City and industrial fire brigades need a crewless tracked firefighting robot with a water and foam monitor. It goes where crews can't stay: tank farms, tunnels, and halls that may collapse. It drags its own charged hoses in, fires from close range and is driven by radio. A joint brigade workshop will buy it and keep it running with a lathe, a mill, welding sets and hand tools, often far from any mains supply.

It works in radiant heat, smoke, mud and falling water. If the operator stops it, tracks and monitor must brake by themselves.

| Need | Target or limit |
|---|---|
| Volume | 40 a year |
| Cost | works cost under €95,000; all tooling under €40,000 |
| Size, barrel lowered to level | 2.8 m long, 1.7 m wide, 1.8 m high at most |
| Mass, dry | 2,200 kg at most |
| Clearance between the tracks | at least 160 mm |
| Speed | at least 1.5 m/s |
| Pull on the hoses | at least 8 kN |
| Water | at least 100 L/s with 10 bar at the inlets, at most 35 L/s a hose |
| Jet reaction to carry | 5.4 kN |
| Pressure to hold | 16 bar in the vehicle, 24 bar in the monitor |
| Aim | 140° to each side, level to 80° up |
| Jet | solid to flat fan, by remote control |
| Endurance | 3 h at full power; refilled on site in 10 min without mains |
| Air temperature | up to 40 °C at full power |
| Stopped | stands still on a 20 % slope |
| Recovery | 15 kN pull on a front hook point |
| Bodywork | 300 N push by hand |
| Hose couplings | G 3 thread (ISO 228) |
| Monitor seat | EN 1092 DN150 PN16: eight bolts on a 240 mm circle |
| Electrical system | 24 V |

**Design reasoning**

**1. The jet sets the stance**

- The mass estimate is 1,900 kg, or 18.6 kN.
- With the barrel level, 5.4 kN acts 1.475 m up: 8.0 kNm of tipping moment.
- Fired forwards, the robot tips about the rear road roller, 0.715 m behind the middle. If the mass sits near the middle, 18.6 × 0.715 = 13.3 kNm holds it.
- Fired sideways, the track edge at 0.74 m gives 13.8 kNm.
- It needs a grip of 5.4 / 18.6 = 0.29 not to slide.

**2. Monitor at the back, barrel over the bonnet**

The lips reach 1.56 m from the elevation axis. With that axis near the nose, 0.6 m ahead of the middle, the robot would be about 3.4 m long. I put the axis 0.28 m behind the middle, so the barrel lies over the engine and the length is 2.50 m. The water leaves the turret sideways and the axis sits only 47 mm above that outlet, which keeps the height down.

**3. Fuel, because there is no mains**

Pulling 8 kN at 1.5 m/s, with about 2 kN of rolling drag, takes 15 kW. Three hours need 45 kWh. A battery could carry that, but refilling it in 10 minutes takes 270 kW. A 48 kW diesel burns about 13.7 L/h at full load, and of the tank's 48 L about 41 lie above its outlet: 3.0 h.

**4. Tracks that pull, and stay on**

- A tandem pump feeds one bought hydraulic drive per track, each with a 25:1 gear and a spring brake. The pump turns the sprocket at 2,600 × 21 / 18 / 25 = 121 rpm without slip; 1.7 m/s needs 106.
- The pull needs (8 + 2) / 2 × 0.153 = 0.76 kNm a side. The drive is rated at 1.35.
- At 1.9 kNm peak in reverse, the belt pulls 12.4 kN. Its two strands, the lower one sloping at 52°, push the idler back with 12.4 × (1 + 0.61) = 20 kN. The recoil spring (24 mm wire, pressed from 313 to 275 mm) holds 21.6 kN, so the idler yields to a stone. Whether it resists the drive is open: 1 kN of slack-side tension uses up the margin, and must be worked out with the spring's tolerance.
- A grease cylinder moves the whole spring pack, so tensioning leaves the preload alone.

**5. A hull, and a tower for the recoil**

The hull is bent and welded from 8 mm S355, its floor 210 mm up. Two 8 mm tower legs, 156 mm apart, carry the monitor down to the engine bearers and hull sides. The moment at the bearers is 5.4 × 1.087 = 5.9 kNm, or 38 kN up one leg and down the other: under 30 MPa on average, even at the narrowest part. The riser pipe can't do this job, because a coupling splits it so that the pipework can slide in from behind.

Hose drag acts 106 mm above the four M10 lug bolts. Ignoring the riser, each takes 8.7 kN in shear.

**6. Four hoses in, one way round to the barrel**

Three hoses would pass 36 L/s each at the expected flow, above the limit. Four pass 27. They meet in a 168 mm stainless manifold.

From the turret the water could split into two arms, but that adds one more pressure seal and more castings. One return bend leads it along the elevation axis and back to the middle. The bore then crosses both axes, so the jet's reaction doesn't turn either drive.

The orifice is 60 mm. Allowing three velocity heads in the 100 mm waterway, 10 bar gives about 107 L/s.

**7. Turning and lifting**

Two crossed roller bearings take the turret's tilt and the water's thrust: 2.4 MPa on a 115 mm seal is 25 kN. Both axes use worm gears that pass on about 45 % of the work.

| Axis | Needed | Given |
|---|---|---|
| Slew | about 100 Nm from barrel and water on a 20 % slope, plus seals | 22 × 44 × 0.45 = 436 Nm, rated at 400 |
| Elevation | an estimated 35 kg at 0.8 m and 12 kg at 1.285 m: 426 Nm, plus seal | 38 × 31 × 0.45 = 530 Nm, rated at 500; the seal's drag must be worked out against the 74 left |

A worm of 6.3° lead can creep when shaken, so both motors have spring brakes.

**8. A cable instead of slip rings**

The aim is less than a full turn, so sealed slip rings for 40 A would be money wasted. The supply cable lies round the standing flange, turns back at 60 mm radius and rolls under a guard that turns with the turret.

**9. Foam and fan**

For foam, a cone spreads the jet until it fills the 187 mm tube and draws air through a ring of 10 mm holes. Left in for water, it would break the solid jet up early, so cone and spider are an insert. At 138 mm across it passes between the struts, which stand 139.7 mm apart. The crew shuts off the water, opens the jaws and presses the stop button, which cuts the monitor's power, so the jaws can't close on a hand. Then it undoes three screws with a 1 m hexagon key and draws the insert out with the hook on the key's other end; the key must go with each robot and isn't in the model yet.

Two jaws flatten the jet. At mid travel, 500 N on each jaw asks 1.07 kN of the rod; the actuator gives 1.5 kN and its screw locks itself. Fully open, the same load would ask 2.1 kN, but there the jaws stand clear of the jet.

**10. Heat outside, heat inside**

- Cooling air enters through 0.24 m² and leaves through 0.30 m². At 1.2 m³/s that is 5 and 4 m/s. The rear slots are 11 mm wide, too narrow for the 12 mm test finger.
- Hood and flanks are flame-retardant polycarbonate, formed over simple tools. Injection tools of this size would break the €40,000 aim. Six sprays keep the shells wet and four wet the tracks.

**Making, at 40 a year**

- Hull, frames, bumpers: S355, laser-cut, bent or sawn, welded. No press tools.
- Rollers and idlers: sand-cast ductile iron, machined at seats and treads.
- Pedestal, return bend, elbow: sand-cast A356. Wide flanges and curved waterways would waste solid stock.
- Turret head and gear housings: milled 6061.
- Barrel, tanks and pipework: mostly stainless 304, cut, rolled, turned and welded. Neck and nozzle are turned 6061.
- Decks and rear panel: 5052 sheet.
- Bought: engine, pumps, travel drives, rubber tracks, gearmotors, actuator, camera, radio, bearings and seals.

**Assembly**

1. Weld and paint the hull; bolt on the front bumper.
2. Slide in the tested manifold; couple the riser from above.
3. Build rollers and spring packs on the bench, fit the track units, lever on the tracks and tension them.
4. Lower in engine and radiator; slide in tanks, batteries and control box from the sides; lay hoses and cables.
5. Fit hood, rear panel, decks and flanks.
6. Build and pressure-test the monitor, then bolt it to its flange.
7. Plug in the supply cable and prove the stop circuit.

**Service**

The deck splits at the slew axis and comes off with the monitor in place. Grease reaches the track adjuster through a plug in the cover. A hexagon on the lift worm raises the barrel by hand once the brake is released.

**Check**

| Target | Verdict |
|---|---|
| 40 a year | met: no process needs a larger run |
| Cost | not shown: works cost and tooling both need quotes before release; formed shells, cut sheet and bought drives serve them |
| Size | met: 2.50 × 1.52 × 1.63 m, limits 2.8 × 1.7 × 1.8 |
| Mass | to be tested; estimate 1,900 kg |
| Clearance | met: 183 mm at the frame pads, 160 asked |
| Speed | to be tested; 1.7 m/s by calculation |
| Hose pull | to be tested; the drives give 17.7 kN, so grip decides |
| Flow | to be tested; about 107 L/s, 27 a hose. The 7 % in hand rests on a guess, so the losses, check valves included, must be worked out |
| Jet reaction | to be tested; stability depends on the weighed mass centre |
| 16 and 24 bar | to be tested on every set |
| Aim | met: ±160° to the sides for 140°, and level to 90° for 80°. At level with the jaws shut, a lever's end hangs 150 mm under the bore, 1,475 − 150 = 1,325 mm up, and the camera's top is at 1,322 mm. Half the worm's 0.4 mm play drops the lever 0.2 / 62 × 1,167 = 3.8 mm, but its end passes about 50 mm outside the camera's top, so the two still clear. A camera 30 mm taller would touch the lever until the barrel rose about 1°, so it is a low one, 185 mm high; its price is open. The axis can turn 5° below level, which drops the lever about 100 mm, so the control must keep the barrel from dipping below level over the camera |
| Solid jet to fan | to be tested; with the foam insert out, the 60 mm jet has (110 − 60) / 2 = 25 mm clear all round at the insert's seat, and the jaws flatten it by remote control. With the insert in there is no solid jet, so the crew picks water or foam before the robot drives in; unless the buyer agrees to that, the insert needs a remote drive |
| Endurance, refill | to be tested; 3.0 h by calculation, with nothing in reserve; a bigger tank or a lower outlet must give some |
| 40 °C | to be tested |
| Stop on a slope | to be tested; spring brakes on tracks, slew and lift. Only the button on the robot is shown to open the stop relay; the radio needs a contact in that circuit too |
| Recovery pull | to be tested; the 35 mm pin sees 15,000 × 216 / 4 / 4,209 = 192 MPa against a yield of 345; the bumper's welds are still to be calculated |
| Hand push | to be tested |
| G 3, DN150 PN16, 24 V | met: G 3 sockets, eight M20 studs on 240 mm, 24 V units |
| Radiant heat, smoke, mud, falling water | to be tested; the buyer must first name the radiation |

Still open:

- With half the intakes choked, the air loss rises to about 147 Pa against an estimated 125 allowed. Larger intakes or a stronger fan must close the gap.
- The shells depend on their sprays; how long they last dry has to be worked out.
- There is no foam tank or mixer on board; foam solution must come ready-mixed through the hoses. I have to ask the buyer if that will do.
- Near one end of the slew, a soft supply cable may touch the deck socket, which must move clear of the bend.

**Soft decks**

The decks are 3 mm sheet and aren't for standing on, but someone will climb up to reach the monitor. Ribs between the frame rails must make them carry a person. Their size has to be worked out, and with it what carries the split edges beside the tower and the 168 mm of deck that overhangs each rail. All this uses some of the 300 kg left under the mass limit.

The model that follows doesn't have these ribs, and the decks hold up the release.

design.py (build123d, millimetres) builds the pieces and their assembly, and ends with product, the parts list, where each made piece names the folder of its shop programs. Its other words: bodies: what moves as one, the first standing still; joins: how the copies of a body hold; joints: a tree, each at 0 in the pose drawn; flexible: thin and springy; stops: copies that meet at the end of a range; loops: pins that close a linkage; couples: gears, screws, belts and cables; springs: their two ends; cables: drawn only; order: each copy with the way it comes from, and how far; show: about six seconds of the product at work; yearly: how many are made in a year; spec: the ratings, loads, sizes and flows of such a product; drives: what moves each axis; tools: tool points with their payload. Part 1 of 7:

FILE: design.py
"""Crewless diesel firefighting robot on rubber tracks, with a foam and water monitor."""

import math
from functools import cache

from build123d import *


SIDES = (-1, 1)  # right, left
PITCH = {3: 0.5, 4: 0.7, 5: 0.8, 6: 1, 8: 1.25, 10: 1.5, 12: 1.75, 16: 2, 20: 2.5}
CLEAR = {3: 3.4, 4: 4.5, 5: 5.5, 6: 6.6, 8: 9, 10: 11, 12: 13.5, 16: 17.5, 20: 22}
LEAD_IN, PRESS, SLIP, BITE = 1, 0.02, 0.06, 0.04
EDGE_BREAK = 0.3  # every laser-cut metal blank has its edges brushed off so far, before bending, welding and coating; drawn square
RIVET_NUT = {8: (11, 15, 6), 10: (13, 18, 7)}  # hole, length as set, plain shank
SHELL_NUT_D, SHELL_NUT_GAP, DOWEL = 7, 0.2, (12, 24)

# Body shells
SKIN, HOOD_T = 4, 5
SIDE_Y, SIDE_Z, LEAN = 700, 640, 6  # the leaning plane of the body's side
NOSE_ROWS = [(600, 1114, 150), (720, 1098, 165), (840, 1070, 205), (960, 1022, 280), (1080, 952, 380), (1230, 825, 520)]  # height, front, corner radius
NOSE_BOW, NOSE_ROLL = 2800, 60
CROWN_X, CROWN_Z, CROWN_R = -450, 1208, 9000
HOOD_REAR, HOOD_FOOT, TAIL_X, TAIL_R, SHOULDER_Y = -215, 630, -226, 90, 500
RAMP, BLEND = 35, 15  # slope and rounding of the steps in the formed shells
CHIN_STEP, CHIN_HUB, CHIN_R = 9, 500, 600
CHIN = [(0, 700), (545, 853), (628, 853), (684, 603)]  # way round the hub at that radius, height
SHIELD_STEP, SHIELD_AT, SHIELD_RISE = 7, (1036, 0, 930), 40
SHIELD = [(0, -4, 2500), (292, 10, 35), (362, 226, 35), (0, 196, 2500)]
LOUVRES = [(1046, 276), (1010, 264), (974, 254)]  # height of the ends, half width
LOUVRE_SAG, LOUVRE_END = 20, 5
POD = [(-626, 1098), (-628, 948), (-398, 926), (-440, 1040), (-520, 1076)]  # seen from the front
POD_RIM, POD_PROUD, POD_DEPTH, POD_BACK, POD_RIBS = 12, 3, 60, 5, (985, 1012, 1039)
POD_SCREWS = [(-617, 1086), (-415, 937)]
POD_EDGE = 1  # rounds the edges where the scoop runs out at a slant
SCALLOP_AT, SCALLOP_R, SCALLOP_BOW, SCALLOP_DEPTH, SCALLOP_ARC = (575, 902), 80, 400, 4.5, 30  # the hollow under each lamp pod
LAMP_X, LAMP_Y, LAMP_Z, LAMP_D, LAMP_L = 908, 515, 1003, 84, 75
NOSE_SCREW_Y, NOSE_SCREW_Z, NOSE_SCREW_RISE, WASHER_T = (701, 545), 680, 8, 3
DECK_Z, DECK_T = 1137, 3
SERVICE_AT, SERVICE = (210, 810), (720, 280)  # behind each flank, the way to batteries and control box
FIXTURE_HOLES = [(SERVICE_AT[0] + x, SERVICE_AT[1] + z) for z in (-160, 0, 160) for x in range(-380, 381, 95 if z else 760)]  # hold the hood while that is routed
HATCH_X, HATCH_L, HATCH_W = 225, 780, 680
LATCHES = [(x, y) for x in (-95, 550) for y in (-290, 290)]
HOOD_SCREW_X, DECK_SCREW_X = (-60, 220, 500), (-915, -680, -440, -192)
FLANK_FOOT, FLANK_TIP, FLANK_CREST, FLANK_WAIST = (-1105, 828), (876, 250), (-872, 636), (-1040, 340)
FLANK_R, FLANK_EDGE, FLANK_DRAFT = 4200, 14, 8
WALL_GAP, WALL_T, GLUE = 0.5, 3, 0.08
WALL_SCREW_X, WALL_SCREW_H, WALL_NUT_D, WALL_CABLE_AT, WALL_CABLE_D = (-780, -300), 525, 8.7, (-275, 380), 60
PANEL_AT, PANEL_TILT, PANEL_TURN, PANEL_L, PANEL_W = (-515, 520, 44), 10, -5, 275, 155
PANEL_SCREWS, PANEL_GASKET, PANEL_SET = [(x, y) for x in (-127, 127) for y in (-67, 67)], 2, 1.6
DISPLAY_AT, START_AT, STOP_AT, BUTTON_D = (-55, 0), (35, -30), (85, -28), 22
DISPLAY_SCREWS = [(x, y) for x in (-40, 40) for y in (-52, 52)]
STRIP_X, STRIP_Z, STRIP_L = 655, 712, 290
RATING_X, RATING_Z, RATING_RIVETS, RIVET_D = -775, 725, [(x, z) for x in (-74, 74) for z in (-44, 44)], 3.2
RIVET_CLEAR = 3.6  # in the rating plate; takes up the scatter of the flank's drilled holes

# Hull and frame
HULL = [(-1110, 620), (-1110, 400), (-930, 210), (880, 210), (993, 315), (993, 620)]
HULL_Y, HULL_T, HULL_R, SPONSON_Z, SPONSON_T = 420, 8, 18, 626, 6
HULL_REAR, HULL_FRONT = HULL[0][0], HULL[-1][0]
CROSS_X, CROSS_Z, CROSS, PAD_T = (-330, 420), 278, 100, 20
PAD_BOLTS = [(x, z) for x in (-80, 80) for z in (-70, 10)]
FRAME_HOLES = [(x + dx, CROSS_Z + dz) for x in CROSS_X for dx, dz in PAD_BOLTS]
BEARER_Y, BEARER, BEARER_X = 250, 60, (-640, 830)
BEARER_TOP = CROSS_Z + CROSS / 2 + BEARER
POST_X, POST_Y, POST, RAIL_X = (-915, -313, 362), 460, 40, (-936, 585)
RAIL_TOP = DECK_Z - HOOD_T
PILLAR_Z, PILLAR_D, STUD_OUT = 688, 22, 18
FLANK_HOLES = [(x, PILLAR_Z) for x in POST_X] + [(STRIP_X, STRIP_Z)]
BODY_Y = 750
BUMPER_X, BUMPER_SWEEP, BUMPER_Z, BUMPER_H, BUMPER_T, RECESS_Y = 1199, 8, 460, 160, 6, 108
BUMPER_R, BUMPER_SLOT_Y, BUMPER_BACK_T, RECESS_X, TOW_AT, TOW_D, TOW_L = 48, 450, 12, 1095, (1148, 510), 35, 246
BUMPER_BOLTS = [(y, z) for y in (-340, -180, 180, 340) for z in (500, 580)]
REAR_BUMPER = 100
REAR_PANEL = [(-1160, SPONSON_Z), (-1093, SPONSON_Z), (-1051, 900), (-946, RAIL_TOP), (-898, RAIL_TOP)]
REAR_SCREWS = [(-1142, y) for y in (-560, -410, 410, 560)]
SKID_SCREWS = [(x, y) for x in (-370, 370) for y in (-30, 30)]
INTAKE_Z, INTAKE_H, INTAKES, VENT_W = 540, 110, [(-260, 110), (0, 300), (260, 110)], 11  # cooling air from under the bumper, place and width
TOP_INTAKE, TOP_INTAKES, SKID_INTAKE = (52, 130), [(1041, s * y) for s in SIDES for y in (188, 334)], (690, 80)  # in the bumper's top under the hood, and behind the skid plate
BOW_SLOT, SIDE_SLOT, BOW_GRILLE_Z, SIDE_GRILLE_AT = (175, 24, 188, 33), (160, 24, 0, 33), 413, (890, 485)  # air in; length, width, pitch along and across
STERN_SLOT, REAR_SLOT = (175, VENT_W, 188, 19), (193, VENT_W, 206, 17)  # air out, too narrow for a finger
INLET_GRILLES = [((0, -93), 4, 3), ((0, 85.5), 4, 2), ((515, -8), 1, 13)]  # over, under and beside the hose inlets; place, columns, rows
SPRAYS = [(x, s * 650) for s in SIDES for x in (-1000, 590)]
DECK_SPRAYS, HOOD_SPRAYS = ([(x, s * y) for s in SIDES for x, y in row] for row in ([(-720, 560)], [(80, 400), (640, 230)]))  # their umbrellas cover flanks and nose
SUMP_X, SUMP_SCREWS = 240, [(x, y) for x in (-105, 105) for y in (-85, 85)]  # the way to the engine's drain plug

# Tracks
TRACK_Y, TRACK_W, LINK, CARCASS, TREAD, HORN = 625, 230, 48, 22, 18, 20
CORD, TOOTH, HORN_Y = 5, 15, (16, 34)
ROLLER_D, ROLLER_W, ROLLER_PITCH, ROLLER_BEARING, IDLER_BEARING = 130, 170, 281, (25, 62, 17), (35, 80, 21)
ROLLER_SEAL = (35, 62, 7)  # DIN 3760 AS; the roller is packed with grease between its two
ROLLER_SEAT = ROLLER_W / 2 - ROLLER_SEAL[2] - LEAD_IN - ROLLER_BEARING[2]
ROLLER_Z = CARCASS + TREAD + ROLLER_D / 2
SPROCKET_AT, SPROCKET_TEETH, SPROCKET_T = (-850, 365), 20, 20
SPROCKET_R = SPROCKET_TEETH * LINK / (2 * math.pi) - CORD
IDLER_AT, IDLER_R, IDLER_HUB, IDLER_END, RECOIL = (795, 370), 145, 110, 30, 25
ROLLERS = [*((-715 + k * ROLLER_PITCH, ROLLER_Z) for k in range(6)), (30, IDLER_AT[1] + IDLER_R - ROLLER_D / 2)]
FRAME_GAP, FRAME_T, FRAME_TOP, WEB_X, WEB_T = 190, 10, 476, (-665, -480, 95), 15
RIB_X, RIB_H, RIB_Z = (-885, -440), 85, (254, FRAME_TOP - FRAME_T)  # stiffen the plate that carries the travel drive
FRAME_IN, FRAME_OUT = TRACK_Y - FRAME_GAP / 2 - FRAME_T, TRACK_Y + FRAME_GAP / 2 + FRAME_T
DRIVE_PILOT, DRIVE_PCD, DRIVE_BOLTS, DRUM_D, HUB_PCD, HUB_BOLTS = 165, 200, 6, 210, 234, 8
DRIVE_PORTS, DRIVE_MOTOR_L = [(-40, 0), (40, 0), (0, 40), (0, -40)], 150  # ahead, back, case drain, brake release
YOKE_L, YOKE_T, YOKE_PLAY, YOKE_SCREW = 165, 20, 2, 20  # the play between the track plates allows for both arms' plate as rolled
YOKE_Y = (FRAME_GAP - YOKE_PLAY - YOKE_T) / 2
CROSSHEAD_W = FRAME_GAP - 1  # its cut edges guide the yoke, and keep side loads off the tie rod
SEAT_T, SPRING_D, SPRING_WIRE, SPRING_COILS = 12, 120, 24, 6.5
SPRING_L, SPRING_FREE, SPRING_WEB_X = 275, 313, 390  # 22 kN of preload, above the 20 kN that peak torque puts on the idler; the free length holds after it has been pressed solid once
CROSSHEAD_X = IDLER_AT[0] - YOKE_L - YOKE_T
SPRING_X, TIE_ROD_L = CROSSHEAD_X - SPRING_L, 345
ADJUSTER_X, ADJUSTER_L, PLUNGER_D, PLUNGER_L = WEB_X[2] + WEB_T, 118, 50, 100  # grease pushes the whole spring pack on, 20 back to 35 ahead
PLUNGER_X = CROSSHEAD_X + YOKE_T - TIE_ROD_L - RECOIL
COVER_T, COVER_TOP, COVER_FOOT = 3, 485, 122
COVER_SCREWS = [(x, 435) for x in (-590, -62, 282, 795)] + [(x, 148) for x in (-672, -212, 237, 687)]
COVER_PLUGS, PLUG_D, RING_X, RING_Z = [(140, 350), (10, 172)], 36, (-582, 582), 195

# Engine room
CRANK_AT, FAN_Z, MOUNT_X, MOUNT_H, FOOT_T = (-60, 0, 545), 185, (10, 490), 40, 14
PUMP_PILOT, PUMP_PCD, PUMP_FLANGE_T, PUMP_L, PUMP_PORT_Z = 101.6, 146, 15, 420, (105, 265)  # SAE B two-bolt face
RADIATOR_X, RADIATOR_BOLT_X, RADIATOR_FOOT_T, RADIATOR_T, MOUNT_STUD = 740, (678, 802), 10, 84, 28
DUCT_X, DUCT_Y, DUCT_T, DUCT_SCREWS = RADIATOR_X + RADIATOR_T / 2, HULL_Y - HULL_T - 6, 2, [(y, z) for y in (-200, 200) for z in (38, 620)]
DUCT_SIDE = [(DUCT_X, 224), (804, 224), (804, 627, 10), (1070, 627), (1058, 750, 100), (1033, 800), (1001, 900, 600), (954, 1000, 600), (887, 1088, 40), (DUCT_X, 1106)]
ANCILLARY_X, ANCILLARY_Y, ANCILLARY_FOOT_T, LEDGE_Z = 170, 345, 6, 870
LEDGE_BOLTS = [(ANCILLARY_X + x, -243) for x in (-55, 55)]
HANGER_Y, HANGER_BOLTS = POST_Y - POST / 2 - HULL_T, [(ANCILLARY_X + x, z) for x in (-60, 60) for z in (1020, 1060)]  # silencer and stack hang on the frame, and stand still as the engine rocks
TANK_X, TANK_Y, TANK_L, TANK_W, TANK_H, TANK_T = -610, 458, 480, 350, 300, 3  # 48 litres
TANK_TOP, TANK_PORT_X, TANK_PORT_Z = SPONSON_Z + SKIN + TANK_H, 205, (45, 250)
TANK_BOLTS = [(x, y) for x in (-256, 256) for y in (65, 135)]
SENDER_AT, SENDER_D = (-700, -400), 32
BATTERY_X, BATTERY_Y, BATTERY, POLE, STRAP_BOLT = (-130, 175), 555, (278, 175, 190), (110, 50), 100
CLAMP_W, CLAMP_T, BATTERY_PAD, BATTERY_PAD_SET = 40, 6, 6, 4
CLAMP_Z = SPONSON_Z + BATTERY[2] + BATTERY_PAD_SET
CONTROL_AT, CONTROL_BOX, UNIT_AT, UNIT_SCREWS = (20, 565), (400, 200, 130), (490, 520), [(-76, 0), (76, 0)]
CONTROL_GLANDS = [((0, -1), x) for x in range(-160, 161, 32)]
FUSE_AT, FUSE_BOX, FUSE_SCREWS = (-530, -25), (150, 120, 70), [(x, y) for x in (-85, 85) for y in (-60, 60)]  # in the rear panel, worked from outside
CONTROL_SOCKETS = [(x, -26) for x in range(-75, 76, 15)]
BOARD, BOARD_HOLES, BOARD_T, STANDOFF = (180, 100), [(x, y) for x in (-85, 0, 85) for y in (-45, 45)], 1.6, 10
BOX_WALL, LID_H, LID_SEAT, GLAND_D, GLAND_PITCH, GLAND_Z, BOX_SCREWS = 4, 28, 10, 20, 1.5, 48, [(x, y) for x in (-112, 112) for y in (-20, 55)]

# On the deck
FILLERS = {-1: (-455, -338, 1228), 1: (-510, 355, 1156)}  # fuel, oil: place and top of the neck
FILLER_D, FILLER_PITCH, FILLER_THREAD, FILLER_HOLE, FILLER_DIP, CAP_THREAD = 70, 2, 26, 80, 12, 14
STACK_AT, STACK_D, STACK_Z, STACK_TURN, STACK_L, STACK_LAP, ARRESTER_AT = (335, 394), 70, 1250, 42, 205, 30, 125
LAGGING_D, LAGGING_Z = 84, (1092, 1150)
GUARD_AT, GUARD_T, GUARD_GAP, GUARD_FEET = (490, 550), 1.5, 10, [(s * 35, 0) for s in SIDES]  # keeps the spark arrester's heat off the hood
CAMERA_AT, CAMERA_FOOT, CAMERA_FOOT_T, CAMERA_PCD, CAMERA_PAN, CAMERA_TILT, CAMERA_PLUG = (765, -385), 56, 8, 90, 42, 125, 205
CAMERA_FEET = [(x * CAMERA_FOOT, y * CAMERA_FOOT) for x in SIDES for y in SIDES]
CONDUIT_AT, CONDUIT_D, CONDUIT_HOLE, ANTENNA_AT = (610, -460), 25, 33, (-860, -250)
DECK_SOCKET_AT, DECK_SOCKET_WAY, DECK_PLUG_D, DECK_PLUG_L, DECK_PLUG_Z = (-540, 165), 205, 24, 70, 16  # the monitor's supply leaves it flat along the deck

# Waterway
SLEW_X, WATER_BORE, ORIFICE = -515, 100, 60
MANIFOLD_X, MANIFOLD_Z, MANIFOLD_D, MANIFOLD_L, PIPE_WALL = -965, 760, 168, 620, 4
INLET_Y, INLET_D, INLET_X, INLET_L = (-234, -78, 78, 234), 100, -1025, 85
G3, G3_PITCH = 87.88, 2.309  # ISO 228 G3
RISER_D, RISER_R, RISER_L, STUB_L, SPOOL_L, COUPLING_GAP = 139.7, 127, 285, 56, 225, 4  # DN125
SPOOL_Z = MANIFOLD_Z + RISER_R + STUB_L + COUPLING_GAP
SADDLE_Y, MANIFOLD_CAP_T, DRAIN_DROP, LUG_BOLTS = 156, 12, 64, [(MANIFOLD_X + s * 25, 654) for s in SIDES]
TOWER_X, TOWER_TOP, TOWER_T, TOWER_WEB_Y = 78, 1150, 20, 140
FLANGE_D, FLANGE_PCD, FLANGE_BOLTS, FLANGE_T = 285, 240, 8, 22  # EN 1092 DN150 PN16
PEDESTAL_Z, GASKET_T, GASKET_SET, FLANGE_BORE = 1181, 3, 2.5, 125

# Turret; x and y from the slew axis
SWIVEL, CIRCLIP_D, CIRCLIP_T, SEAL = (120, 150, 16), 116, 2.8, (115, 130, 8)  # crossed roller bearing RB 12016, retaining ring's groove, rotary seal
SWIVEL_LIP, SEAL_AT, SEAL_BACK, LIP_T, WEEP_D = 141, 15, SEAL[0] + 0.6, 3.5, 3
LAND_D, LAND_L, RING_NUT_T, RING_NUT_PITCH = 110, 17, 10, 1.5  # under the seal's hardened sleeve; the nut on the slew bearings
PRESSER_D, PRESSER_PCD, PRESSER_T, PRESSER_SCREWS = 184, 168, 6, 12
PRESSER_GAP = 0.15  # to the housing, so that the flange always bears on the bearing's ring
HOUSING_X, HOUSING_Y, HOUSING_Z = 105, (-150, 185), (1278, 1362)
SLEW_BEARING_Z, WHEEL_HUB, WHEEL_FACE = HOUSING_Z[0] + PRESSER_T, 36, 26
MODULE, WORM_D, WORM_L, SLEW_TEETH, LIFT_TEETH, WORM_PLAY = 4, 36, 60, 44, 31, 0.4
HOB_R, THROAT = 21, 1.5  # pitch radius of the oversize hob, and depth of the hollow in a wheel's rim
LEAD = math.pi * MODULE
WORM_BEARING, WORM_SEAT, SHAFT_D, SHAFT_BEARING, STUB, PIN_D = (20, 47, 14), 18, 17, (17, 40, 12), 145, 5
CAP_D, CAP_T, CAP_PCD, CAP_HOLE, WORM_ROOM, SLEEVE_L, PIN_L = 70, 8, 59, SHAFT_D + 1, 45, 60, 26
COUPLING_PINS = (-STUB + SLEEVE_L / 4, -STUB - SLEEVE_L / 4, STUB - SLEEVE_L / 4)
SLEW_BORES = [(198, 5), (190, HOUSING_Z[1] - SLEW_BEARING_Z - SWIVEL[2] - LIP_T)]  # diameter, depth
PRESSER_BORES = [(PRESSER_D + 0.5, PRESSER_T + PRESSER_GAP), (SWIVEL[1] - PRESS, PRESSER_T + SWIVEL[2])]
WEEP_Z = HOUSING_Z[1] - SLEW_BORES[0][1] - 2.5
SLEW_WORM = (MODULE * SLEW_TEETH / 2 + WORM_D / 2, SLEW_BEARING_Z + SWIVEL[2] + WHEEL_HUB / 2)
KEY, LIFT_KEY_L, KEY_SEAT, KEYWAY = (28, 12, 8), 32, 5, 3.3  # DIN 6885 B
KEY_WAYS = (0, 90, 180, 270)  # four low keys, as a hollow shaft takes no deep one
HEAD_Y, HEAD_TOP, PORT_Z, SINK = (-86, 100), 1490, 1428, 13
HEAD_PILOT = SLEW_BEARING_Z + 2 * SWIVEL[2] + WHEEL_HUB + SEAL_AT - HOUSING_Z[1]
HEAD_BORES = [(SWIVEL[1], HEAD_PILOT - BITE), (SEAL[1], HEAD_PILOT + SEAL[2]), (SEAL[0] + 1, HEAD_PILOT + SEAL[2] + 5)]
BEND_BORES = [(SWIVEL[1] - PRESS, SWIVEL[2] + SEAL_AT), (SEAL[1], SWIVEL[2] + SEAL_AT + SEAL[2]), (SEAL[0] + 1, SWIVEL[2] + SEAL_AT + SEAL[2] + 5)]
HEAD_SCREWS = [(x, y) for x in (-90, 90) for y in (-68, 68)]
LIFT_X, LIFT_Z, ELEVATION = 235, 1475, 21
BEND_SPAN, BEND_SLOPE = math.hypot(LIFT_X, LIFT_Z - PORT_Z), math.degrees(math.atan2(LIFT_Z - PORT_Z, LIFT_X))
PORT_SCREWS, PORT_DOWELS, DOWEL_DEPTH = [(x, y) for x in (-72, 72) for y in (-16, 16)], [(s * 78, 0) for s in SIDES], DOWEL[1] / 2 + 1
PIPE_D, ELBOW_R, COLLAR_D, COLLAR_T, COLLAR_PCD, RETAINER_T, BEND_LEG, DRAFT = 116, 75, 205, 23, 184, 12, 54, 2
FACE_SEAT = (110.5, 2.7)  # for an O-ring 103 x 3.5
LIFT_BOX_X, LIFT_BOX_Y, BRACKET_T, TRUNNION_BEARING = 77, (-172, -98), 12, (40, 68, 15)
LIFT_WORM = (sum(LIFT_BOX_Y) / 2, LIFT_Z - MODULE * LIFT_TEETH / 2 - WORM_D / 2)
LIFT_ROOM = (LIFT_BOX_Y[1] - LIFT_BOX_Y[0] + WHEEL_HUB) / 2
LIFT_BORES = [(137, LIFT_ROOM), (TRUNNION_BEARING[1] - PRESS, LIFT_ROOM + TRUNNION_BEARING[2])]
TRUNNION_Y, TRUNNION_PIN_Y, TRUNNION_PIN, TRUNNION_PIN_L, BOSS_Y = (-170, -48), -66, 12, 70, 85
BRACKET_SCREWS, BRACKET_DOWELS = [(x, z) for x in (-35, 35) for z in (1385, 1470)], [(x, PORT_Z) for x in (-38, 50)]
LIFT_BOX_SCREWS, LIFT_BOX_DOWELS, OIL_PLUG_AT = [(x, z) for x in (-56, 56) for z in (-52, 56)], [(s * 56, 0) for s in SIDES], (38, -98)
LID_SCREWS = [(sx * x, sz * z) for sx in SIDES for sz in SIDES for x, z in ((58, 50), (42, 66))]
LID_T, LID_HOLE, HUB_CAP_T, HUB_CAP_PCD = 12, 58, 6, 80
GEAR_MODULE, GEAR_TEETH, GEAR_W, GEAR_L, GEAR_PLAY, GEAR_PIN, HUB_D, IDLER_THREAD = 2, 36, 14, 26, 0.2, 6, 30, 16
GEAR_PLATE_X, GEAR_PLATE_T, GEAR_COVER, GEAR_WALL, GEAR_X = -260, 15, 45, 5, -283
IDLER_SHANK = GEAR_PLATE_T + IDLER_THREAD - 2
GEAR_CASE = [(-248, 1270, 18), (302, 1270, 18), (302, 1400, 30), (90, 1516, 30), (-248, 1516, 24)]
GEAR_ROOM = [(-208, 1276, 12), (272, 1276, 12), (296, 1300, 12), (296, 1360, 12), (262, 1412, 12), (45, 1510, 12), (-204, 1510, 12), (-242, 1472, 12), (-242, 1310, 12)]
RIM_SCREWS, RIM_BOSS = [(-125, 1278), (10, 1278), (142, 1278), (-120, 1508), (-10, 1508), (-240, 1385)], 16
CASE_SCREWS = [(-234, 1284), (291, 1281), (288, 1390), (190, 1453), (92, 1504), (-232, 1500), *RIM_SCREWS]
CASE_GASKET, CASE_GASKET_SET, CASE_DRAIN_Z = 1.5, 1.2, 1325
CASE_POSTS = [(-100, 1294), (55, 1294), (-30, 1474), (30, 1474)]
POST_PILOT = (16, 4.5)  # diameter, depth
LIFT_MOTOR_WAY, LIFT_ENCODER_WAY = 155, 227
MOTOR_D, MOTOR_PILOT, MOTOR_PCD, LIFT_MOTOR_L, SLEW_MOTOR_L = 84, 50, 68, 310, 380
MOTOR_PLUG, ENCODER_PILOT, ENCODER_PCD, ENCODER_L = 235, 24, 38, 70
ADAPTER_D, ADAPTER_T, ADAPTER_FLAT = 66, 10, 26.5
BRAKE_PLUG_WAY, BRAKE_PLUG_D, BRAKE_PLUG_Z, TIE_Z = 250, 30, (85, 215), (100, 200)
SHELF_T, SHELF_SCREWS = 6, [(-60, 28), (60, 28), (65, -40)]
DRIVER_AT, DRIVER_BOX = (-108, -100), (294, 170, 98)
DRIVER_GLANDS = [*(((0, 1), x) for x in (-90, -50, -10, 90)), *(((-1, 0), y) for y in (-40, 0, 40))]
DRIVER_SOCKETS = [(-68, 38), (-28, 38), (17, 38), (62, 38), (-78, -27), (-78, 2), (-78, 20)]

# Barrel; lengths along the bore from the elevation axis
SQUARE, SQUARE_U, SQUARE_T, SQUARE_HOLES, BARREL_FLANGE_T = 170, 169, 17, 128, 15
NECK_D, NECK_SWELL, NECK_END, NECK_THREAD, NECK_PITCH, NECK_THREAD_L = 140, 156, 440, 125, 2, 26
NOSE_D, NOSE_L, NOSE_GROOVE, LOCK_RING_D, LOCK_RING_T = 120, 22, (114.4, 4.8), 169, 18  # the nozzle seals on the neck's nose at any angle, and the ring locks it there
VANE_L, VANE_W, VANE_T, VANE_PLAY = 120, 102.6, 3, 0.6
BAND_U, BAND_L, BARREL_D, BARREL_T, MUZZLE_U, BAND_SPIGOT = 665, 145, 190, 1.5, 1285, 26
BAND_HOLE, BAND_AROUND, BAND_ROWS, BAND_ROW = 10, 40, 11, 12.2
MOUTH_D, SPIDER_U, SPIDER_D, SPIDER_T, SPIDER_BORE, SPIDER_PCD, CONE_D, CONE_L, CONE_STEM = 168, 625, 138, 8, 110, 124, 34, 36, 8  # the spider passes between the struts, and comes out for water
STRUT_T, STRUT_SCREW_U = 10, ((642, 658), (845, 890))  # in the nozzle, in the foam tube
SADDLE_U, SADDLE_T, ACTUATOR_Y, ACTUATOR_FOOT, ACTUATOR_SCREW_W = (355, 400), 12, -95, 8, (-44, 84)
ROD_D, GUIDE_D, GUIDE_U, GUIDE_BUSH_D, GUIDE_LAP, RAM_END, CLAMP_U = 12, 25, (480, 950), 34, 20, 560, 705
RAM_L, ROD_THREAD, ROD_SETTING, EYE, EYE_L, SLIDE_BACK, SLIDE_FOOT, SLIDER_PIN_L = 180, 18, 10, 20, 95, 100, 24, 45
CLEVIS, CLEVIS_L = 24, 48  # DIN 71752 G 12 x 24
PIVOT_U, PIVOT_W, LEVER_L, LEVER_SLOPE, LINK_L = 1278, 100, 117, 11.5, 138
BAR_T, TIE_T, LEVER_T, LEVER_W, LINK_T, LINK_W = 10, 6, 8, 28, 5, 26
PIVOT_D, PIVOT_L, PIVOT_THREAD, BUSH_D, PLAY, JAW_FLOAT = 10, 16, 13, 12, 0.1, 0.5
LEVER_Y = BARREL_D / 2 + BAR_T + LINK_T + JAW_FLOAT
ROD_Y = -LEVER_Y - LEVER_T - 2 * (LINK_T + PLAY) - JAW_FLOAT - EYE / 2
JAW_T, JAW_SLOPE, JAW_RISE, JAW_ROOT, JAW_DEPTH, JAW_L, LIP_L, LIP_W = 3, 13, 4, (22, 100), 62, 254, 28, 385
JAW_BEAM, BEAM_SLEEVE_D = (60, 10, 1.5), 8  # keeps the jet from twisting a jaw
LEVER_SCREWS, BEAM_SCREWS = [(42, -8), (72, -8)], [(40, y) for y in (-60, -20, 20, 60)]
STROKE, JAW_SWING, LINK_SWING = (-35, 45), (-7, 19), (-17, 26)  # shut, open

# Cable loops at the slew and elevation axes; ways are degrees round the slew axis from straight ahead
SUPPLY_D, ACTUATOR_LEAD_D = 12, 8  # both of drag-chain grade, in PUR
CLIP_W, CLIP_T, CLIP_WALL, CLIP_REACH, CLIP_THREAD = 15, 1.6, 2.5, 16, 10  # DIN 3016, rubber lined
LOOP_R, LOOP_WAY, LOOP_RISE_WAY = 60, 235, 134  # the supply cable lies round the standing flange, turns back at this radius, and rises past the guard's end
LOOP_IN = (FLANGE_D + SUPPLY_D) / 2
LOOP_OUT = LOOP_IN + 2 * LOOP_R
LOOP_SECTOR, LOOP_ROOM, LOOP_GAP = (150, 325), 21, 4  # the guard turns with the turret; its cover and its rim stand so far off the deck
LOOP_COVER_R, LOOP_COVER_T, LOOP_RIM_T = 188, 5, 3
LOOP_RIM_R, LOOP_RIM_H = LOOP_OUT + SUPPLY_D / 2, LOOP_ROOM + LOOP_COVER_T - LOOP_GAP
LOOP_CLIP_R, LOOP_CLIP_WAYS, PLATE_CLIP_AT = 265, (161, 154), (176, 1420)
LOOP_HANGER_W, LOOP_HANGER_T, LOOP_HANGER_TOP, LOOP_SCREWS = 70, 8, 1345, [(y, z) for y in (-22, 22) for z in (1295, 1330)]
BIGHT_Y, BIGHT_Z, HEAD_CLIP_Z, BOSS_D = -55, 1425, 1465, 76  # the actuator's lead hangs between the turret head and the elbow's boss


def sin(a):
    return math.sin(math.radians(a))


def cos(a):
    return math.cos(math.radians(a))


def tan(a):
    return math.tan(math.radians(a))


def polar(r, a, centre=(0, 0)):
    return centre[0] + r * cos(a), centre[1] + r * sin(a)


def ring(d, count, start=0, centre=(0, 0)):
    """Points evenly spaced on a pitch circle."""
    return [polar(d / 2, start + 360 * k / count, centre) for k in range(count)]


def grid(dx, dy):
    return [(x * dx / 2, y * dy / 2) for x in SIDES for y in SIDES]


X, Y, Z = Vector(1, 0, 0), Vector(0, 1, 0), Vector(0, 0, 1)
ON = (Align.CENTER, Align.CENTER, Align.MIN)


def at(point, way=Z, x=None):
    """The place whose z axis points that way."""
    way = Vector(way).normalized()
    x = Vector(x) if x is not None else Y if abs(way.X) > 0.9 else X
    return Plane(point, x - way * x.dot(way), way).location


class Outline(BaseSketchObject):
    """A polygon of corners (x, y), or (x, y, radius) where they are rounded."""

    def __init__(self, *corners, mode=Mode.ADD):
        points, turns = [Vector(c[0], c[1]) for c in corners], []
        for k, (corner, p) in enumerate(zip(corners, points)):
            if len(corner) < 3:
                turns.append([p])
                continue
            a, b = (points[k - 1] - p).normalized(), (points[(k + 1) % len(points)] - p).normalized()
            half, r = a.get_angle(b) / 2, corner[2]
            turns.append([p + a * (r / tan(half)), p + (a + b).normalized() * (r / sin(half) - r), p + b * (r / tan(half))])
        edges = []
        for before, turn in zip([turns[-1], *turns], turns):
            if (turn[0] - before[-1]).length > 1e-6:
                edges.append(Edge.make_line(before[-1], turn[0]))
            if len(turn) > 1:
                edges.append(Edge.make_three_point_arc(*turn))
        face = Face(Wire(edges))
        super().__init__(face if face.normal_at().Z > 0 else -face, mode=mode)


class Strip(Outline):
    """The section of a bent sheet: the metal lies left of the line; r is the inside radius."""

    def __init__(self, line, t, r, mode=Mode.ADD):
        points = [Vector(p[0], p[1]) for p in line]
        ways = [(b - a).normalized() for a, b in zip(points, points[1:])]
        near, far = [], []
        for given, p, a, b in zip(line, points, [ways[0], *ways], [*ways, ways[-1]]):
            q, turn = p + Z.cross(a + b) * (t / (1 + a.dot(b))), a.cross(b).Z
            inside = given[2] if len(given) > 2 else r
            near.append((p.X, p.Y, inside + t * (turn > 0))[:2 + (abs(turn) > 1e-9)])
            far.append((q.X, q.Y, inside + t * (turn < 0))[:2 + (abs(turn) > 1e-9)])
        super().__init__(*near, *far[::-1], mode=mode)


class Section(Outline):
    """Half the section of a round piece: corners (diameter, z), or (diameter, z, chamfer)."""

    def __init__(self, *corners, mode=Mode.ADD):
        points, cut = [Vector(c[0] / 2, c[1]) for c in corners], []
        for k, (corner, p) in enumerate(zip(corners, points)):
            cut += [p + (q - p).normalized() * corner[2] for q in (points[k - 1], points[(k + 1) % len(points)])] if len(corner) > 2 else [p]
        super().__init__(*((p.X, p.Y) for p in cut), mode=mode)


class Teeth(BaseSketchObject):
    """An involute wheel of 20 degrees, with a tooth on +x."""

    def __init__(self, module, count, backlash, mode=Mode.ADD):
        pitch = module * count / 2
        base, root, tip = pitch * cos(20), pitch - 1.25 * module, pitch + module
        roll = lambda r: math.degrees(math.tan(math.acos(base / r)) - math.acos(base / r))
        half = lambda r: 90 / count - math.degrees(backlash / 2 / pitch) + roll(pitch) - roll(max(r, base))
        edges = []
        for k in range(count):
            a = 360 * k / count
            rise, fall = ([polar(r, a + s * half(r)) for r in (root, pitch, tip)] for s in SIDES)
            edges += [Edge.make_three_point_arc(*rise), Edge.make_line(rise[2], fall[2]), Edge.make_three_point_arc(*fall[::-1]),
                      Edge.make_line(fall[0], polar(root, a + 360 / count - half(root)))]
        super().__init__(Face(Wire(edges)), mode=mode)


def spots(face, points):
    """Places on a face, given as a plane or a location."""
    face = face.location if isinstance(face, Plane) else face
    return [face * Pos(*p) for p in points]


def holes(face, points, d, depth):
    """Plain holes into a face of the piece that is being built."""
    add([place * Solid.make_cylinder(d / 2, depth, Plane.XY.offset(-depth)) for place in spots(face, points)], mode=Mode.SUBTRACT)


def seats(face, points, steps, lead_in=LEAD_IN):
    """Stepped bores of (diameter, depth), the widest first, each with its lead-in."""
    wall = [p for (d, depth), (_, above) in zip(steps, [(0, 0), *steps]) for p in ((d + 2 * lead_in, -above), (d, -above - lead_in), (d, -depth))]
    bore = turned((0, 0), *wall, (0, wall[-1][1]))
    add([place * bore for place in spots(face, points)], mode=Mode.SUBTRACT)


def dowel_holes(face, points):
    seats(face, points, [(DOWEL[0], DOWEL_DEPTH)], LEAD_IN / 2)


def post_sockets(points):
    """The pilot bores and threads for the gear case's posts, in the turret's rear face."""
    face, points = at((-HOUSING_X, 0, 0), -X), [(y, -z) for y, z in points]
    tapped(face, points, 10, 23)
    seats(face, points, [POST_PILOT], LEAD_IN / 2)


def tapped(face, points, d, depth):
    """Blind tapped holes: the thread at its major diameter, and the core hole three pitches deeper."""
    core, deep = d - PITCH[d], depth + 3 * PITCH[d]
    with BuildPart() as hole:
        with BuildSketch(Plane.XZ):
            Section((0, 0), (d, 0), (d, -depth), (core, -depth), (core, -deep), (0, -deep - core / 2 / tan(70)))
        revolve()
    add([place * hole.part for place in spots(face, points)], mode=Mode.SUBTRACT)


def block(x, y, z, r=0, mode=Mode.ADD):
    """A box from and to along each axis, with its edges rounded."""
    box = Solid.make_box(x[1] - x[0], y[1] - y[0], z[1] - z[0], Plane((x[0], y[0], z[0])))
    add(box.fillet(r, box.edges()) if r else box, mode=mode)


def boss(point, way, d, length, mode=Mode.ADD):
    add(Solid.make_cylinder(d / 2, length, Plane(point, z_dir=way)), mode=mode)


MIDDLE = [(0, 0)]


def tube(d, bore, length):
    with BuildPart() as part:
        with BuildSketch():
            Circle(d / 2)
            if bore:
                Circle(bore / 2, mode=Mode.SUBTRACT)
        extrude(amount=length)
    return part.part


def box_tube(w, h, wall, length):
    with BuildPart() as part:
        with BuildSketch():
            RectangleRounded(w, h, 2 * wall)
            RectangleRounded(w - 2 * wall, h - 2 * wall, wall, mode=Mode.SUBTRACT)
        extrude(amount=length)
    return part.part


def turned(*corners):
    with BuildPart() as part:
        with BuildSketch(Plane.XZ):
            Section(*corners)
        revolve()
    return part.part


def mirrored(piece, about):
    with BuildPart() as part:
        add(piece)
        mirror(about=about, mode=Mode.REPLACE)
    return part.part


# ---------------------------------------------------------------- Body shells


def side_y(z):
    return SIDE_Y - (z - SIDE_Z) * tan(LEAN)


def side_plane(s, out=0):
    """The leaning side of the body, seen from outside."""
    return Plane((0, s * SIDE_Y, SIDE_Z), (-s, 0, 0), (0, s * cos(LEAN), sin(LEAN))).offset(out)


def on_crown(x, y):
    lean = math.degrees(math.asin((x - CROWN_X) / CROWN_R))
    return Pos(x, y, CROWN_Z - CROWN_R * (1 - cos(lean))) * Rot(0, lean, 0)


FLANK = side_plane(-1, WALL_GAP + WALL_T).location
PANEL = Pos(*PANEL_AT) * Rot(-PANEL_TILT, 0, 0) * Rot(0, 0, PANEL_TURN)
CAMERA_SEAT, GUARD_SEAT = on_crown(*CAMERA_AT), on_crown(*GUARD_AT)


@cache
def nose(wall=0):
    """The smooth body of the hood, that far under its outer face."""
    with BuildPart() as body:
        for k, (z, front, corner) in enumerate(NOSE_ROWS):
            low, high = NOSE_ROWS[max(k - 1, 0)], NOSE_ROWS[min(k + 1, len(NOSE_ROWS) - 1)]
            rake, rounding = (low[1] - high[1]) / (high[0] - low[0]), (high[2] - low[2]) / (high[0] - low[0])
            ahead, aside = wall * math.hypot(1, rake), wall / cos(LEAN)
            aslant = wall * math.hypot(1, (rake + tan(LEAN)) * cos(45) + rounding / 3)
            front, half, r = front - ahead, side_y(z) - aside, corner + 3 * (aslant - (ahead + aside) * cos(45))
            sweep_back = math.degrees(math.asin((half - r) / (NOSE_BOW - r)))
            bow_x, bow_y = polar(NOSE_BOW, sweep_back, (front - NOSE_BOW, 0))
            corner_x = bow_x - r * cos(sweep_back)
            with BuildSketch(Plane.XY.offset(z)):
                with BuildLine():
                    ThreePointArc((bow_x, -bow_y), (front, 0), (bow_x, bow_y))
                    for s in SIDES:
                        RadiusArc((bow_x, s * bow_y), (corner_x, s * half), -s * r)
                    Polyline((corner_x, half), (HOOD_REAR - 60, half), (HOOD_REAR - 60, -half), (corner_x, -half))
                make_face()
        loft()
        with BuildSketch(Plane.XZ) as roof:
            with Locations((CROWN_X, CROWN_Z - CROWN_R)):
                Circle(CROWN_R - wall)
            tail = (TAIL_X + wall / sin(RAMP), DECK_Z)
            Outline(polar(-1000, RAMP, tail), (BUMPER_X, 0), (BUMPER_X, 1400), polar(400, RAMP, tail), mode=Mode.INTERSECT)
            fillet(roof.vertices().sort_by(Axis.Y)[-1], TAIL_R - wall)
        extrude(amount=BODY_Y, both=True, mode=Mode.INTERSECT)
        fillet([e for e in body.edges().filter_by(Axis.Y, reverse=True) if e.center().Z > NOSE_ROWS[3][0]], NOSE_ROLL - wall)
    return body.part


@cache
def on_nose(y, z, wall=0):
    """The place on the nose, seen from the front at y and z, with its z axis pointing out."""
    point, normal = max(nose(wall).solid().find_intersection_points(Axis((0, y, z), X)), key=lambda hit: hit[0].X)
    return at(point, normal, Z.cross(normal))


@cache
def creases():
    """The lines of the chin and the grille shield on the nose, as points with their normals."""
    with BuildLine() as chin:
        FilletPolyline(*((-u, z) for u, z in CHIN[:0:-1]), *CHIN, radius=45)
    with BuildSketch(Plane(at(SHIELD_AT, (cos(SHIELD_RISE), 0, sin(SHIELD_RISE)), Y))) as shield:
        Outline(*SHIELD, *((-y, v, r) for y, v, r in SHIELD[-2:0:-1]))
    fan = [Axis((CHIN_HUB, 0, p.Y), (*polar(1, math.degrees(p.X / CHIN_R)), 0)) for p in chin.wire().positions([k / 100 for k in range(101)])]
    beam = [Axis(p, (cos(SHIELD_RISE), 0, sin(SHIELD_RISE))) for p in shield.sketch.wire().positions([k / 90 for k in range(90)])]
    front = Shell(nose().faces().filter_by(lambda face: face.center().X > 200 and face.center().Z > HOOD_FOOT))
    return [[max(front.find_intersection_points(ray), key=lambda hit: hit[0].X) for ray in rays] for rays in (fan, beam)]


def ramp(hits, wall, closed):
    """The sloping face of a step in the nose; it passes through a crease, and falls to its left."""
    knots = list(range(len(hits) + closed))
    line, rails = Edge.make_spline([point for point, _ in hits], periodic=closed, parameters=knots), []
    for point, normal in hits:
        left = normal.cross(line.tangent_at(point)).normalized()
        rails.append([point - (normal * cos(RAMP) + left * sin(RAMP)) * wall + (left * cos(RAMP) - normal * sin(RAMP)) * run for run in ((-7, 20) if closed else (-23, 7))])
    return Face.make_surface_from_curves(*(Edge.make_spline(list(rail), periodic=closed, parameters=knots) for rail in zip(*rails)))


def layer(outer, inner):
    """The wall between two bodies of the hood, open at the foot and the rear."""
    faces = outer.faces(), inner.faces()
    ends = [[of.sort_by(axis)[0] for axis in (Axis.X, Axis.Z)] for of in faces]
    rims = [rim for large, small in zip(*ends) for rim in (large - small).faces()]
    return Solid(Shell([face for of, shut in zip(faces, ends) for face in of if face not in shut] + rims))


def patch(outer, inner, face):
    """What a ramp cuts out of the layer between two depths of the nose."""
    wall = layer(nose(outer), nose(inner)).split(Plane.XY.offset(HOOD_FOOT - 15))
    return min(wall.split(face, Keep.ALL), key=lambda side: side.volume)


def soften(body, wall, rear, foot):
    """Rounds the creases of a formed shell's face that lie ahead of its rear and above its foot."""
    for convex in (True, False):
        found, sides = [], {}
        for face in body.faces():
            for edge in face.edges():
                sides.setdefault(edge, []).append(face.normal_at(edge @ 0.5))
        for edge, normals in sides.items():
            point, a, b = edge @ 0.5, normals[0], normals[-1]
            if point.X > rear and point.Z > foot and 2 < a.get_angle(b) < 80 and (a.cross(b).dot(edge % 0.5) > 0) == convex:
                found.append(edge)
        if found:
            fillet(found, BLEND - wall if convex else BLEND + wall)


def scallop(wall):
    with BuildPart() as hollow:
        with BuildSketch(Plane.YZ.rotated((0, -SCALLOP_ARC / 2, 0))):
            with Locations((0, SCALLOP_BOW + SCALLOP_R)):
                Circle(SCALLOP_R + wall)
        revolve(axis=Axis.Y, revolution_arc=SCALLOP_ARC)
    return hollow.part


@cache
def hood_body(wall=0):
    """The nose with its raised chin, sunk grille shield, scallops and deck."""
    chin, shield = creases()
    with BuildPart() as body:
        add(nose(wall))
        split(bisect_by=Plane.XY.offset(HOOD_FOOT - 15))
        add(patch(wall - CHIN_STEP, wall + 2, ramp(chin, wall, False)))
        add(patch(wall - 2, wall + SHIELD_STEP, ramp(shield, wall, True)), mode=Mode.SUBTRACT)
        for s in SIDES:
            add(on_nose(s * SCALLOP_AT[0], SCALLOP_AT[1]) * Pos(0, 0, -SCALLOP_BOW - SCALLOP_DEPTH) * scallop(wall), mode=Mode.SUBTRACT)
        floor, more = DECK_Z - wall, wall * tan(22.5)
        with BuildSketch(Plane.YZ.offset(HOOD_REAR - 100)):
            Outline(*((s * (SHOULDER_Y + more), floor, 25 + wall) for s in SIDES), *((s * (SHOULDER_Y + more + 100), floor + 100) for s in (1, -1)))
        extrude(amount=1100, mode=Mode.SUBTRACT)
        soften(body, wall, TAIL_X - 10, HOOD_FOOT)
    return body.part


def pod_outline(inset, corner):
    """The right lamp pod seen from the front."""
    with BuildSketch() as sketch:
        Outline(*POD)
        if inset:
            offset(amount=-inset, kind=Kind.INTERSECTION)
        brow = [sketch.vertices().sort_by_distance((*p, 0))[0] for p in POD[3:]]
        fillet(brow, 90 - inset)
        fillet([sketch.vertices().sort_by_distance((*p, 0))[0] for p in POD[:3]], corner)
    return sketch.sketch

def hood_front_openings():
    """Lamp openings and louvres, seen from the front."""
    with BuildSketch() as sketch:
        add(pod_outline(POD_RIM, 20))
        mirror(about=Plane.YZ)
        for z, half in LOUVRES:
            Outline((-half, z + LOUVRE_END + 1, LOUVRE_END), (-half, z - LOUVRE_END - 1, LOUVRE_END), (-half / 2, z - LOUVRE_SAG - 2, 1200),
                    (half / 2, z - LOUVRE_SAG - 2, 1200), (half, z - LOUVRE_END - 1, LOUVRE_END), (half, z + LOUVRE_END + 1, LOUVRE_END), (0, z - LOUVRE_END, 5000))
    return sketch.sketch


def hood_top_openings():
    with BuildSketch() as sketch:
        with Locations((HATCH_X, 0)):
            RectangleRounded(HATCH_L - 70, HATCH_W - 150, 40)
        with Locations(STACK_AT):
            Circle(LAGGING_D / 2 + 6)
        with Locations(CONDUIT_AT):
            Circle(CONDUIT_HOLE / 2)
    return sketch.sketch


def service_opening():
    with BuildSketch() as sketch:
        with Locations(SERVICE_AT):
            RectangleRounded(*SERVICE, 40)
    return sketch.sketch


def nose_screws():
    faces = [Plane(on_nose(s * y, NOSE_SCREW_Z, -CHIN_STEP)) for s in SIDES for y in NOSE_SCREW_Y]
    return [at(f.origin, f.x_dir.cross(Z) + Z * tan(NOSE_SCREW_RISE), f.x_dir) for f in faces]


def pod_screws():
    return [on_nose(-s * y, z) for s in SIDES for y, z in POD_SCREWS]


def hood_holes():
    """Places and diameters."""
    deck, sides = Plane.XY.offset(DECK_Z), [at((x, s * side_y(z), z), Y * s) for s in SIDES for x, z in FIXTURE_HOLES]
    return [(place, d) for places, d in ((spots(deck, [(x, s * POST_Y) for s in SIDES for x in (DECK_SCREW_X[-1], *HOOD_SCREW_X)]), CLEAR[8]), (spots(deck, LATCHES), 11),
                                         (spots(CAMERA_SEAT, CAMERA_FEET), 7), (nose_screws(), 12), (pod_screws(), SHELL_NUT_D), (sides, CLEAR[6]),
                                         (spots(GUARD_SEAT, GUARD_FEET), 7), (spots(deck, HOOD_SPRAYS), 12.5)) for place in places]


def make_hood():
    with BuildPart() as openings:
        extrude(Plane.YZ.offset(650) * hood_front_openings(), amount=400, dir=X)
        extrude(Plane.XY.offset(DECK_Z) * hood_top_openings(), amount=10, both=True)
        for s in SIDES:
            extrude(Plane.XZ.offset(s * side_y(SERVICE_AT[1])) * service_opening(), amount=30, both=True)
        add([place * Solid.make_cylinder(d / 2, HOOD_T + 6, Plane.XY.offset(-HOOD_T - 3)) for place, d in hood_holes()])
    with BuildPart() as hood:
        add(layer(hood_body(), hood_body(HOOD_T)))
        block((HOOD_REAR, BUMPER_X), (-BODY_Y, BODY_Y), (HOOD_FOOT, CROWN_Z + 10), mode=Mode.INTERSECT)
        add(openings.solids(), mode=Mode.SUBTRACT)
    return hood.part


@cache
def make_right_lamp_pod():
    front = Plane.YZ.offset(650)
    with BuildPart() as rim:
        extrude(front * pod_outline(0, 9), amount=420)
        add(nose(-POD_PROUD), mode=Mode.INTERSECT)
        add(nose(-0.3), mode=Mode.SUBTRACT)
    with BuildPart() as ribs:
        for z in POD_RIBS:
            block((600, 1100), (-BODY_Y, -LAMP_Y - LAMP_D / 2 - 6), (z - 6, z + 6))
        add(Pos(-22, 0, 0) * nose(), mode=Mode.INTERSECT)
    with BuildPart() as scoop:
        extrude(front * pod_outline(POD_RIM + 5, 15), amount=420)
        add(Pos(-POD_DEPTH, 0, 0) * nose(), mode=Mode.SUBTRACT)
        add(ribs.part, mode=Mode.SUBTRACT)
    with BuildPart() as pod:
        extrude(front * pod_outline(POD_RIM + 1, 19), amount=420)
        add(nose(-1.5), mode=Mode.INTERSECT)
        add(Pos(-POD_DEPTH - 7, 0, 0) * nose(), mode=Mode.SUBTRACT)
        fillet(pod.edges().sort_by(Axis.X)[0], POD_EDGE)
        add(rim.part)
        add(scoop.part, mode=Mode.SUBTRACT)
        fillet(pod.edges(Select.LAST).sort_by_distance(on_nose(*POD_SCREWS[0], -POD_PROUD).position + X * POD_DEPTH)[0], POD_EDGE)
        boss((LAMP_X - LAMP_L - POD_BACK, -LAMP_Y, LAMP_Z), X, LAMP_D + 4, LAMP_L + POD_BACK - 17)
        holes(Plane.YZ.offset(LAMP_X), [(-LAMP_Y, LAMP_Z)], LAMP_D - 5, LAMP_L)
        boss((LAMP_X - 17, -LAMP_Y, LAMP_Z), X, LAMP_D + 1, 160, Mode.SUBTRACT)
        holes(Plane.YZ.offset(LAMP_X), [(-LAMP_Y, LAMP_Z)], CLEAR[12], LAMP_L + 90)
        holes(Plane.YZ.offset(LAMP_X - LAMP_L - POD_BACK), [(-LAMP_Y, LAMP_Z)], 40, 90)
        for place in pod_screws()[:2]:
            holes(place * Pos(0, 0, POD_PROUD + 1), MIDDLE, CLEAR[5], POD_PROUD + 1)
    return pod.part


def make_left_lamp_pod():
    return mirrored(make_right_lamp_pod(), Plane.XZ)


def flank_rim():
    with BuildSketch() as rim:
        with BuildLine():
            Polyline((FLANK_FOOT[0], 2), (FLANK_FOOT[1], 2), FLANK_TIP)
            RadiusArc(FLANK_TIP, FLANK_CREST, -FLANK_R)
            ThreePointArc(FLANK_CREST, FLANK_WAIST, (FLANK_FOOT[0], 2))
        make_face()
    return rim.sketch


def panel_recess(wall):
    with BuildPart() as recess:
        with BuildSketch(Plane.XY.offset(-wall)):
            with Locations((0, 40)):
                RectangleRounded(PANEL_L + 18 + wall, PANEL_W + 98 + wall, 18 + wall / 2)
        extrude(amount=50, taper=-37)
        fillet(recess.edges().group_by(Axis.Z)[0], BLEND + wall)
    return recess.part


@cache
def flank_body(wall=0, recess=False):
    """The right flank on its own rim: x forward, y up the leaning side, z outward."""
    with BuildPart() as body:
        with BuildSketch(Plane.XY.offset(-20)):
            add(flank_rim())
            if wall:
                offset(amount=-wall / cos(FLANK_DRAFT), kind=Kind.INTERSECTION)
        extrude(amount=120, taper=FLANK_DRAFT)
        with BuildSketch(Plane(FLANK.inverse() * Plane.YZ.location)):
            with BuildLine():
                upright = Line((wall - BODY_Y, 560), (wall - BODY_Y, 800))
                bulge = JernArc(upright @ 1, upright % 1, 1700 - wall, -18)
                Polyline(bulge @ 1, (-500, 1330), (-500, 560), upright @ 0)
            make_face()
        extrude(amount=1200, both=True, mode=Mode.INTERSECT)
        crest = body.edges().filter_by(GeomType.CIRCLE).sort_by(SortBy.RADIUS)[-1].arc_center
        with Locations((crest.X, crest.Y, -20)):
            Cone(FLANK_R + 34 - wall / cos(45), FLANK_R - 86 - wall / cos(45), 120, align=ON, mode=Mode.INTERSECT)
        fillet([e for e in body.edges() if e.bounding_box().max.Z > -19], FLANK_EDGE - wall)
        if recess:
            add(PANEL * panel_recess(wall), mode=Mode.SUBTRACT)
            soften(body, wall, FLANK_FOOT[0], 0)
    return body.part


def panel_window():
    with BuildSketch() as sketch:
        with Locations(PANEL_AT[:2]):
            RectangleRounded(PANEL_L - 45, PANEL_W - 40, 12, rotation=PANEL_TURN)
    return sketch.sketch


def flank(recess):
    with BuildPart() as shell:
        add(flank_body(0, recess))
        add(flank_body(SKIN, recess), mode=Mode.SUBTRACT)
        split(bisect_by=Plane.XY.offset(GLUE))
        face = FLANK.inverse() * Plane.XZ.offset(BODY_Y + 1).location
        holes(face, FLANK_HOLES, 12, 8)
        if recess:
            extrude(panel_window(), amount=100, mode=Mode.SUBTRACT)
            holes(PANEL * Pos(0, 0, 1), PANEL_SCREWS, SHELL_NUT_D, 6)
            holes(face * Pos(RATING_X, RATING_Z), RATING_RIVETS, RIVET_D, 8)
    return shell.part


def make_right_flank():
    return flank(True)


def make_left_flank():
    return mirrored(flank(False), Plane.YZ)


def make_flank_wall():
    with BuildPart() as wall:
        with BuildSketch() as sketch:
            add(flank_rim())
            fillet(sketch.vertices(), FLANK_EDGE)
            with Locations([(x, (side_plane(-1).location.inverse() * Pos(0, -side_y(PILLAR_Z) - 2, PILLAR_Z)).position.Y) for x in POST_X]):
                Circle(PILLAR_D / 2 + 1.5, mode=Mode.SUBTRACT)
            with Locations([(x, WALL_SCREW_H) for x in WALL_SCREW_X]):
                Circle(WALL_NUT_D / 2, mode=Mode.SUBTRACT)
            with Locations(WALL_CABLE_AT):
                Circle(WALL_CABLE_D / 2, mode=Mode.SUBTRACT)
        extrude(amount=WALL_T)
    return wall.part


def wall_screws():
    return [side_plane(s, WALL_GAP - DECK_T).location * Pos(-s * x, WALL_SCREW_H) * Rot(180, 0, 0) for s in SIDES for x in WALL_SCREW_X]
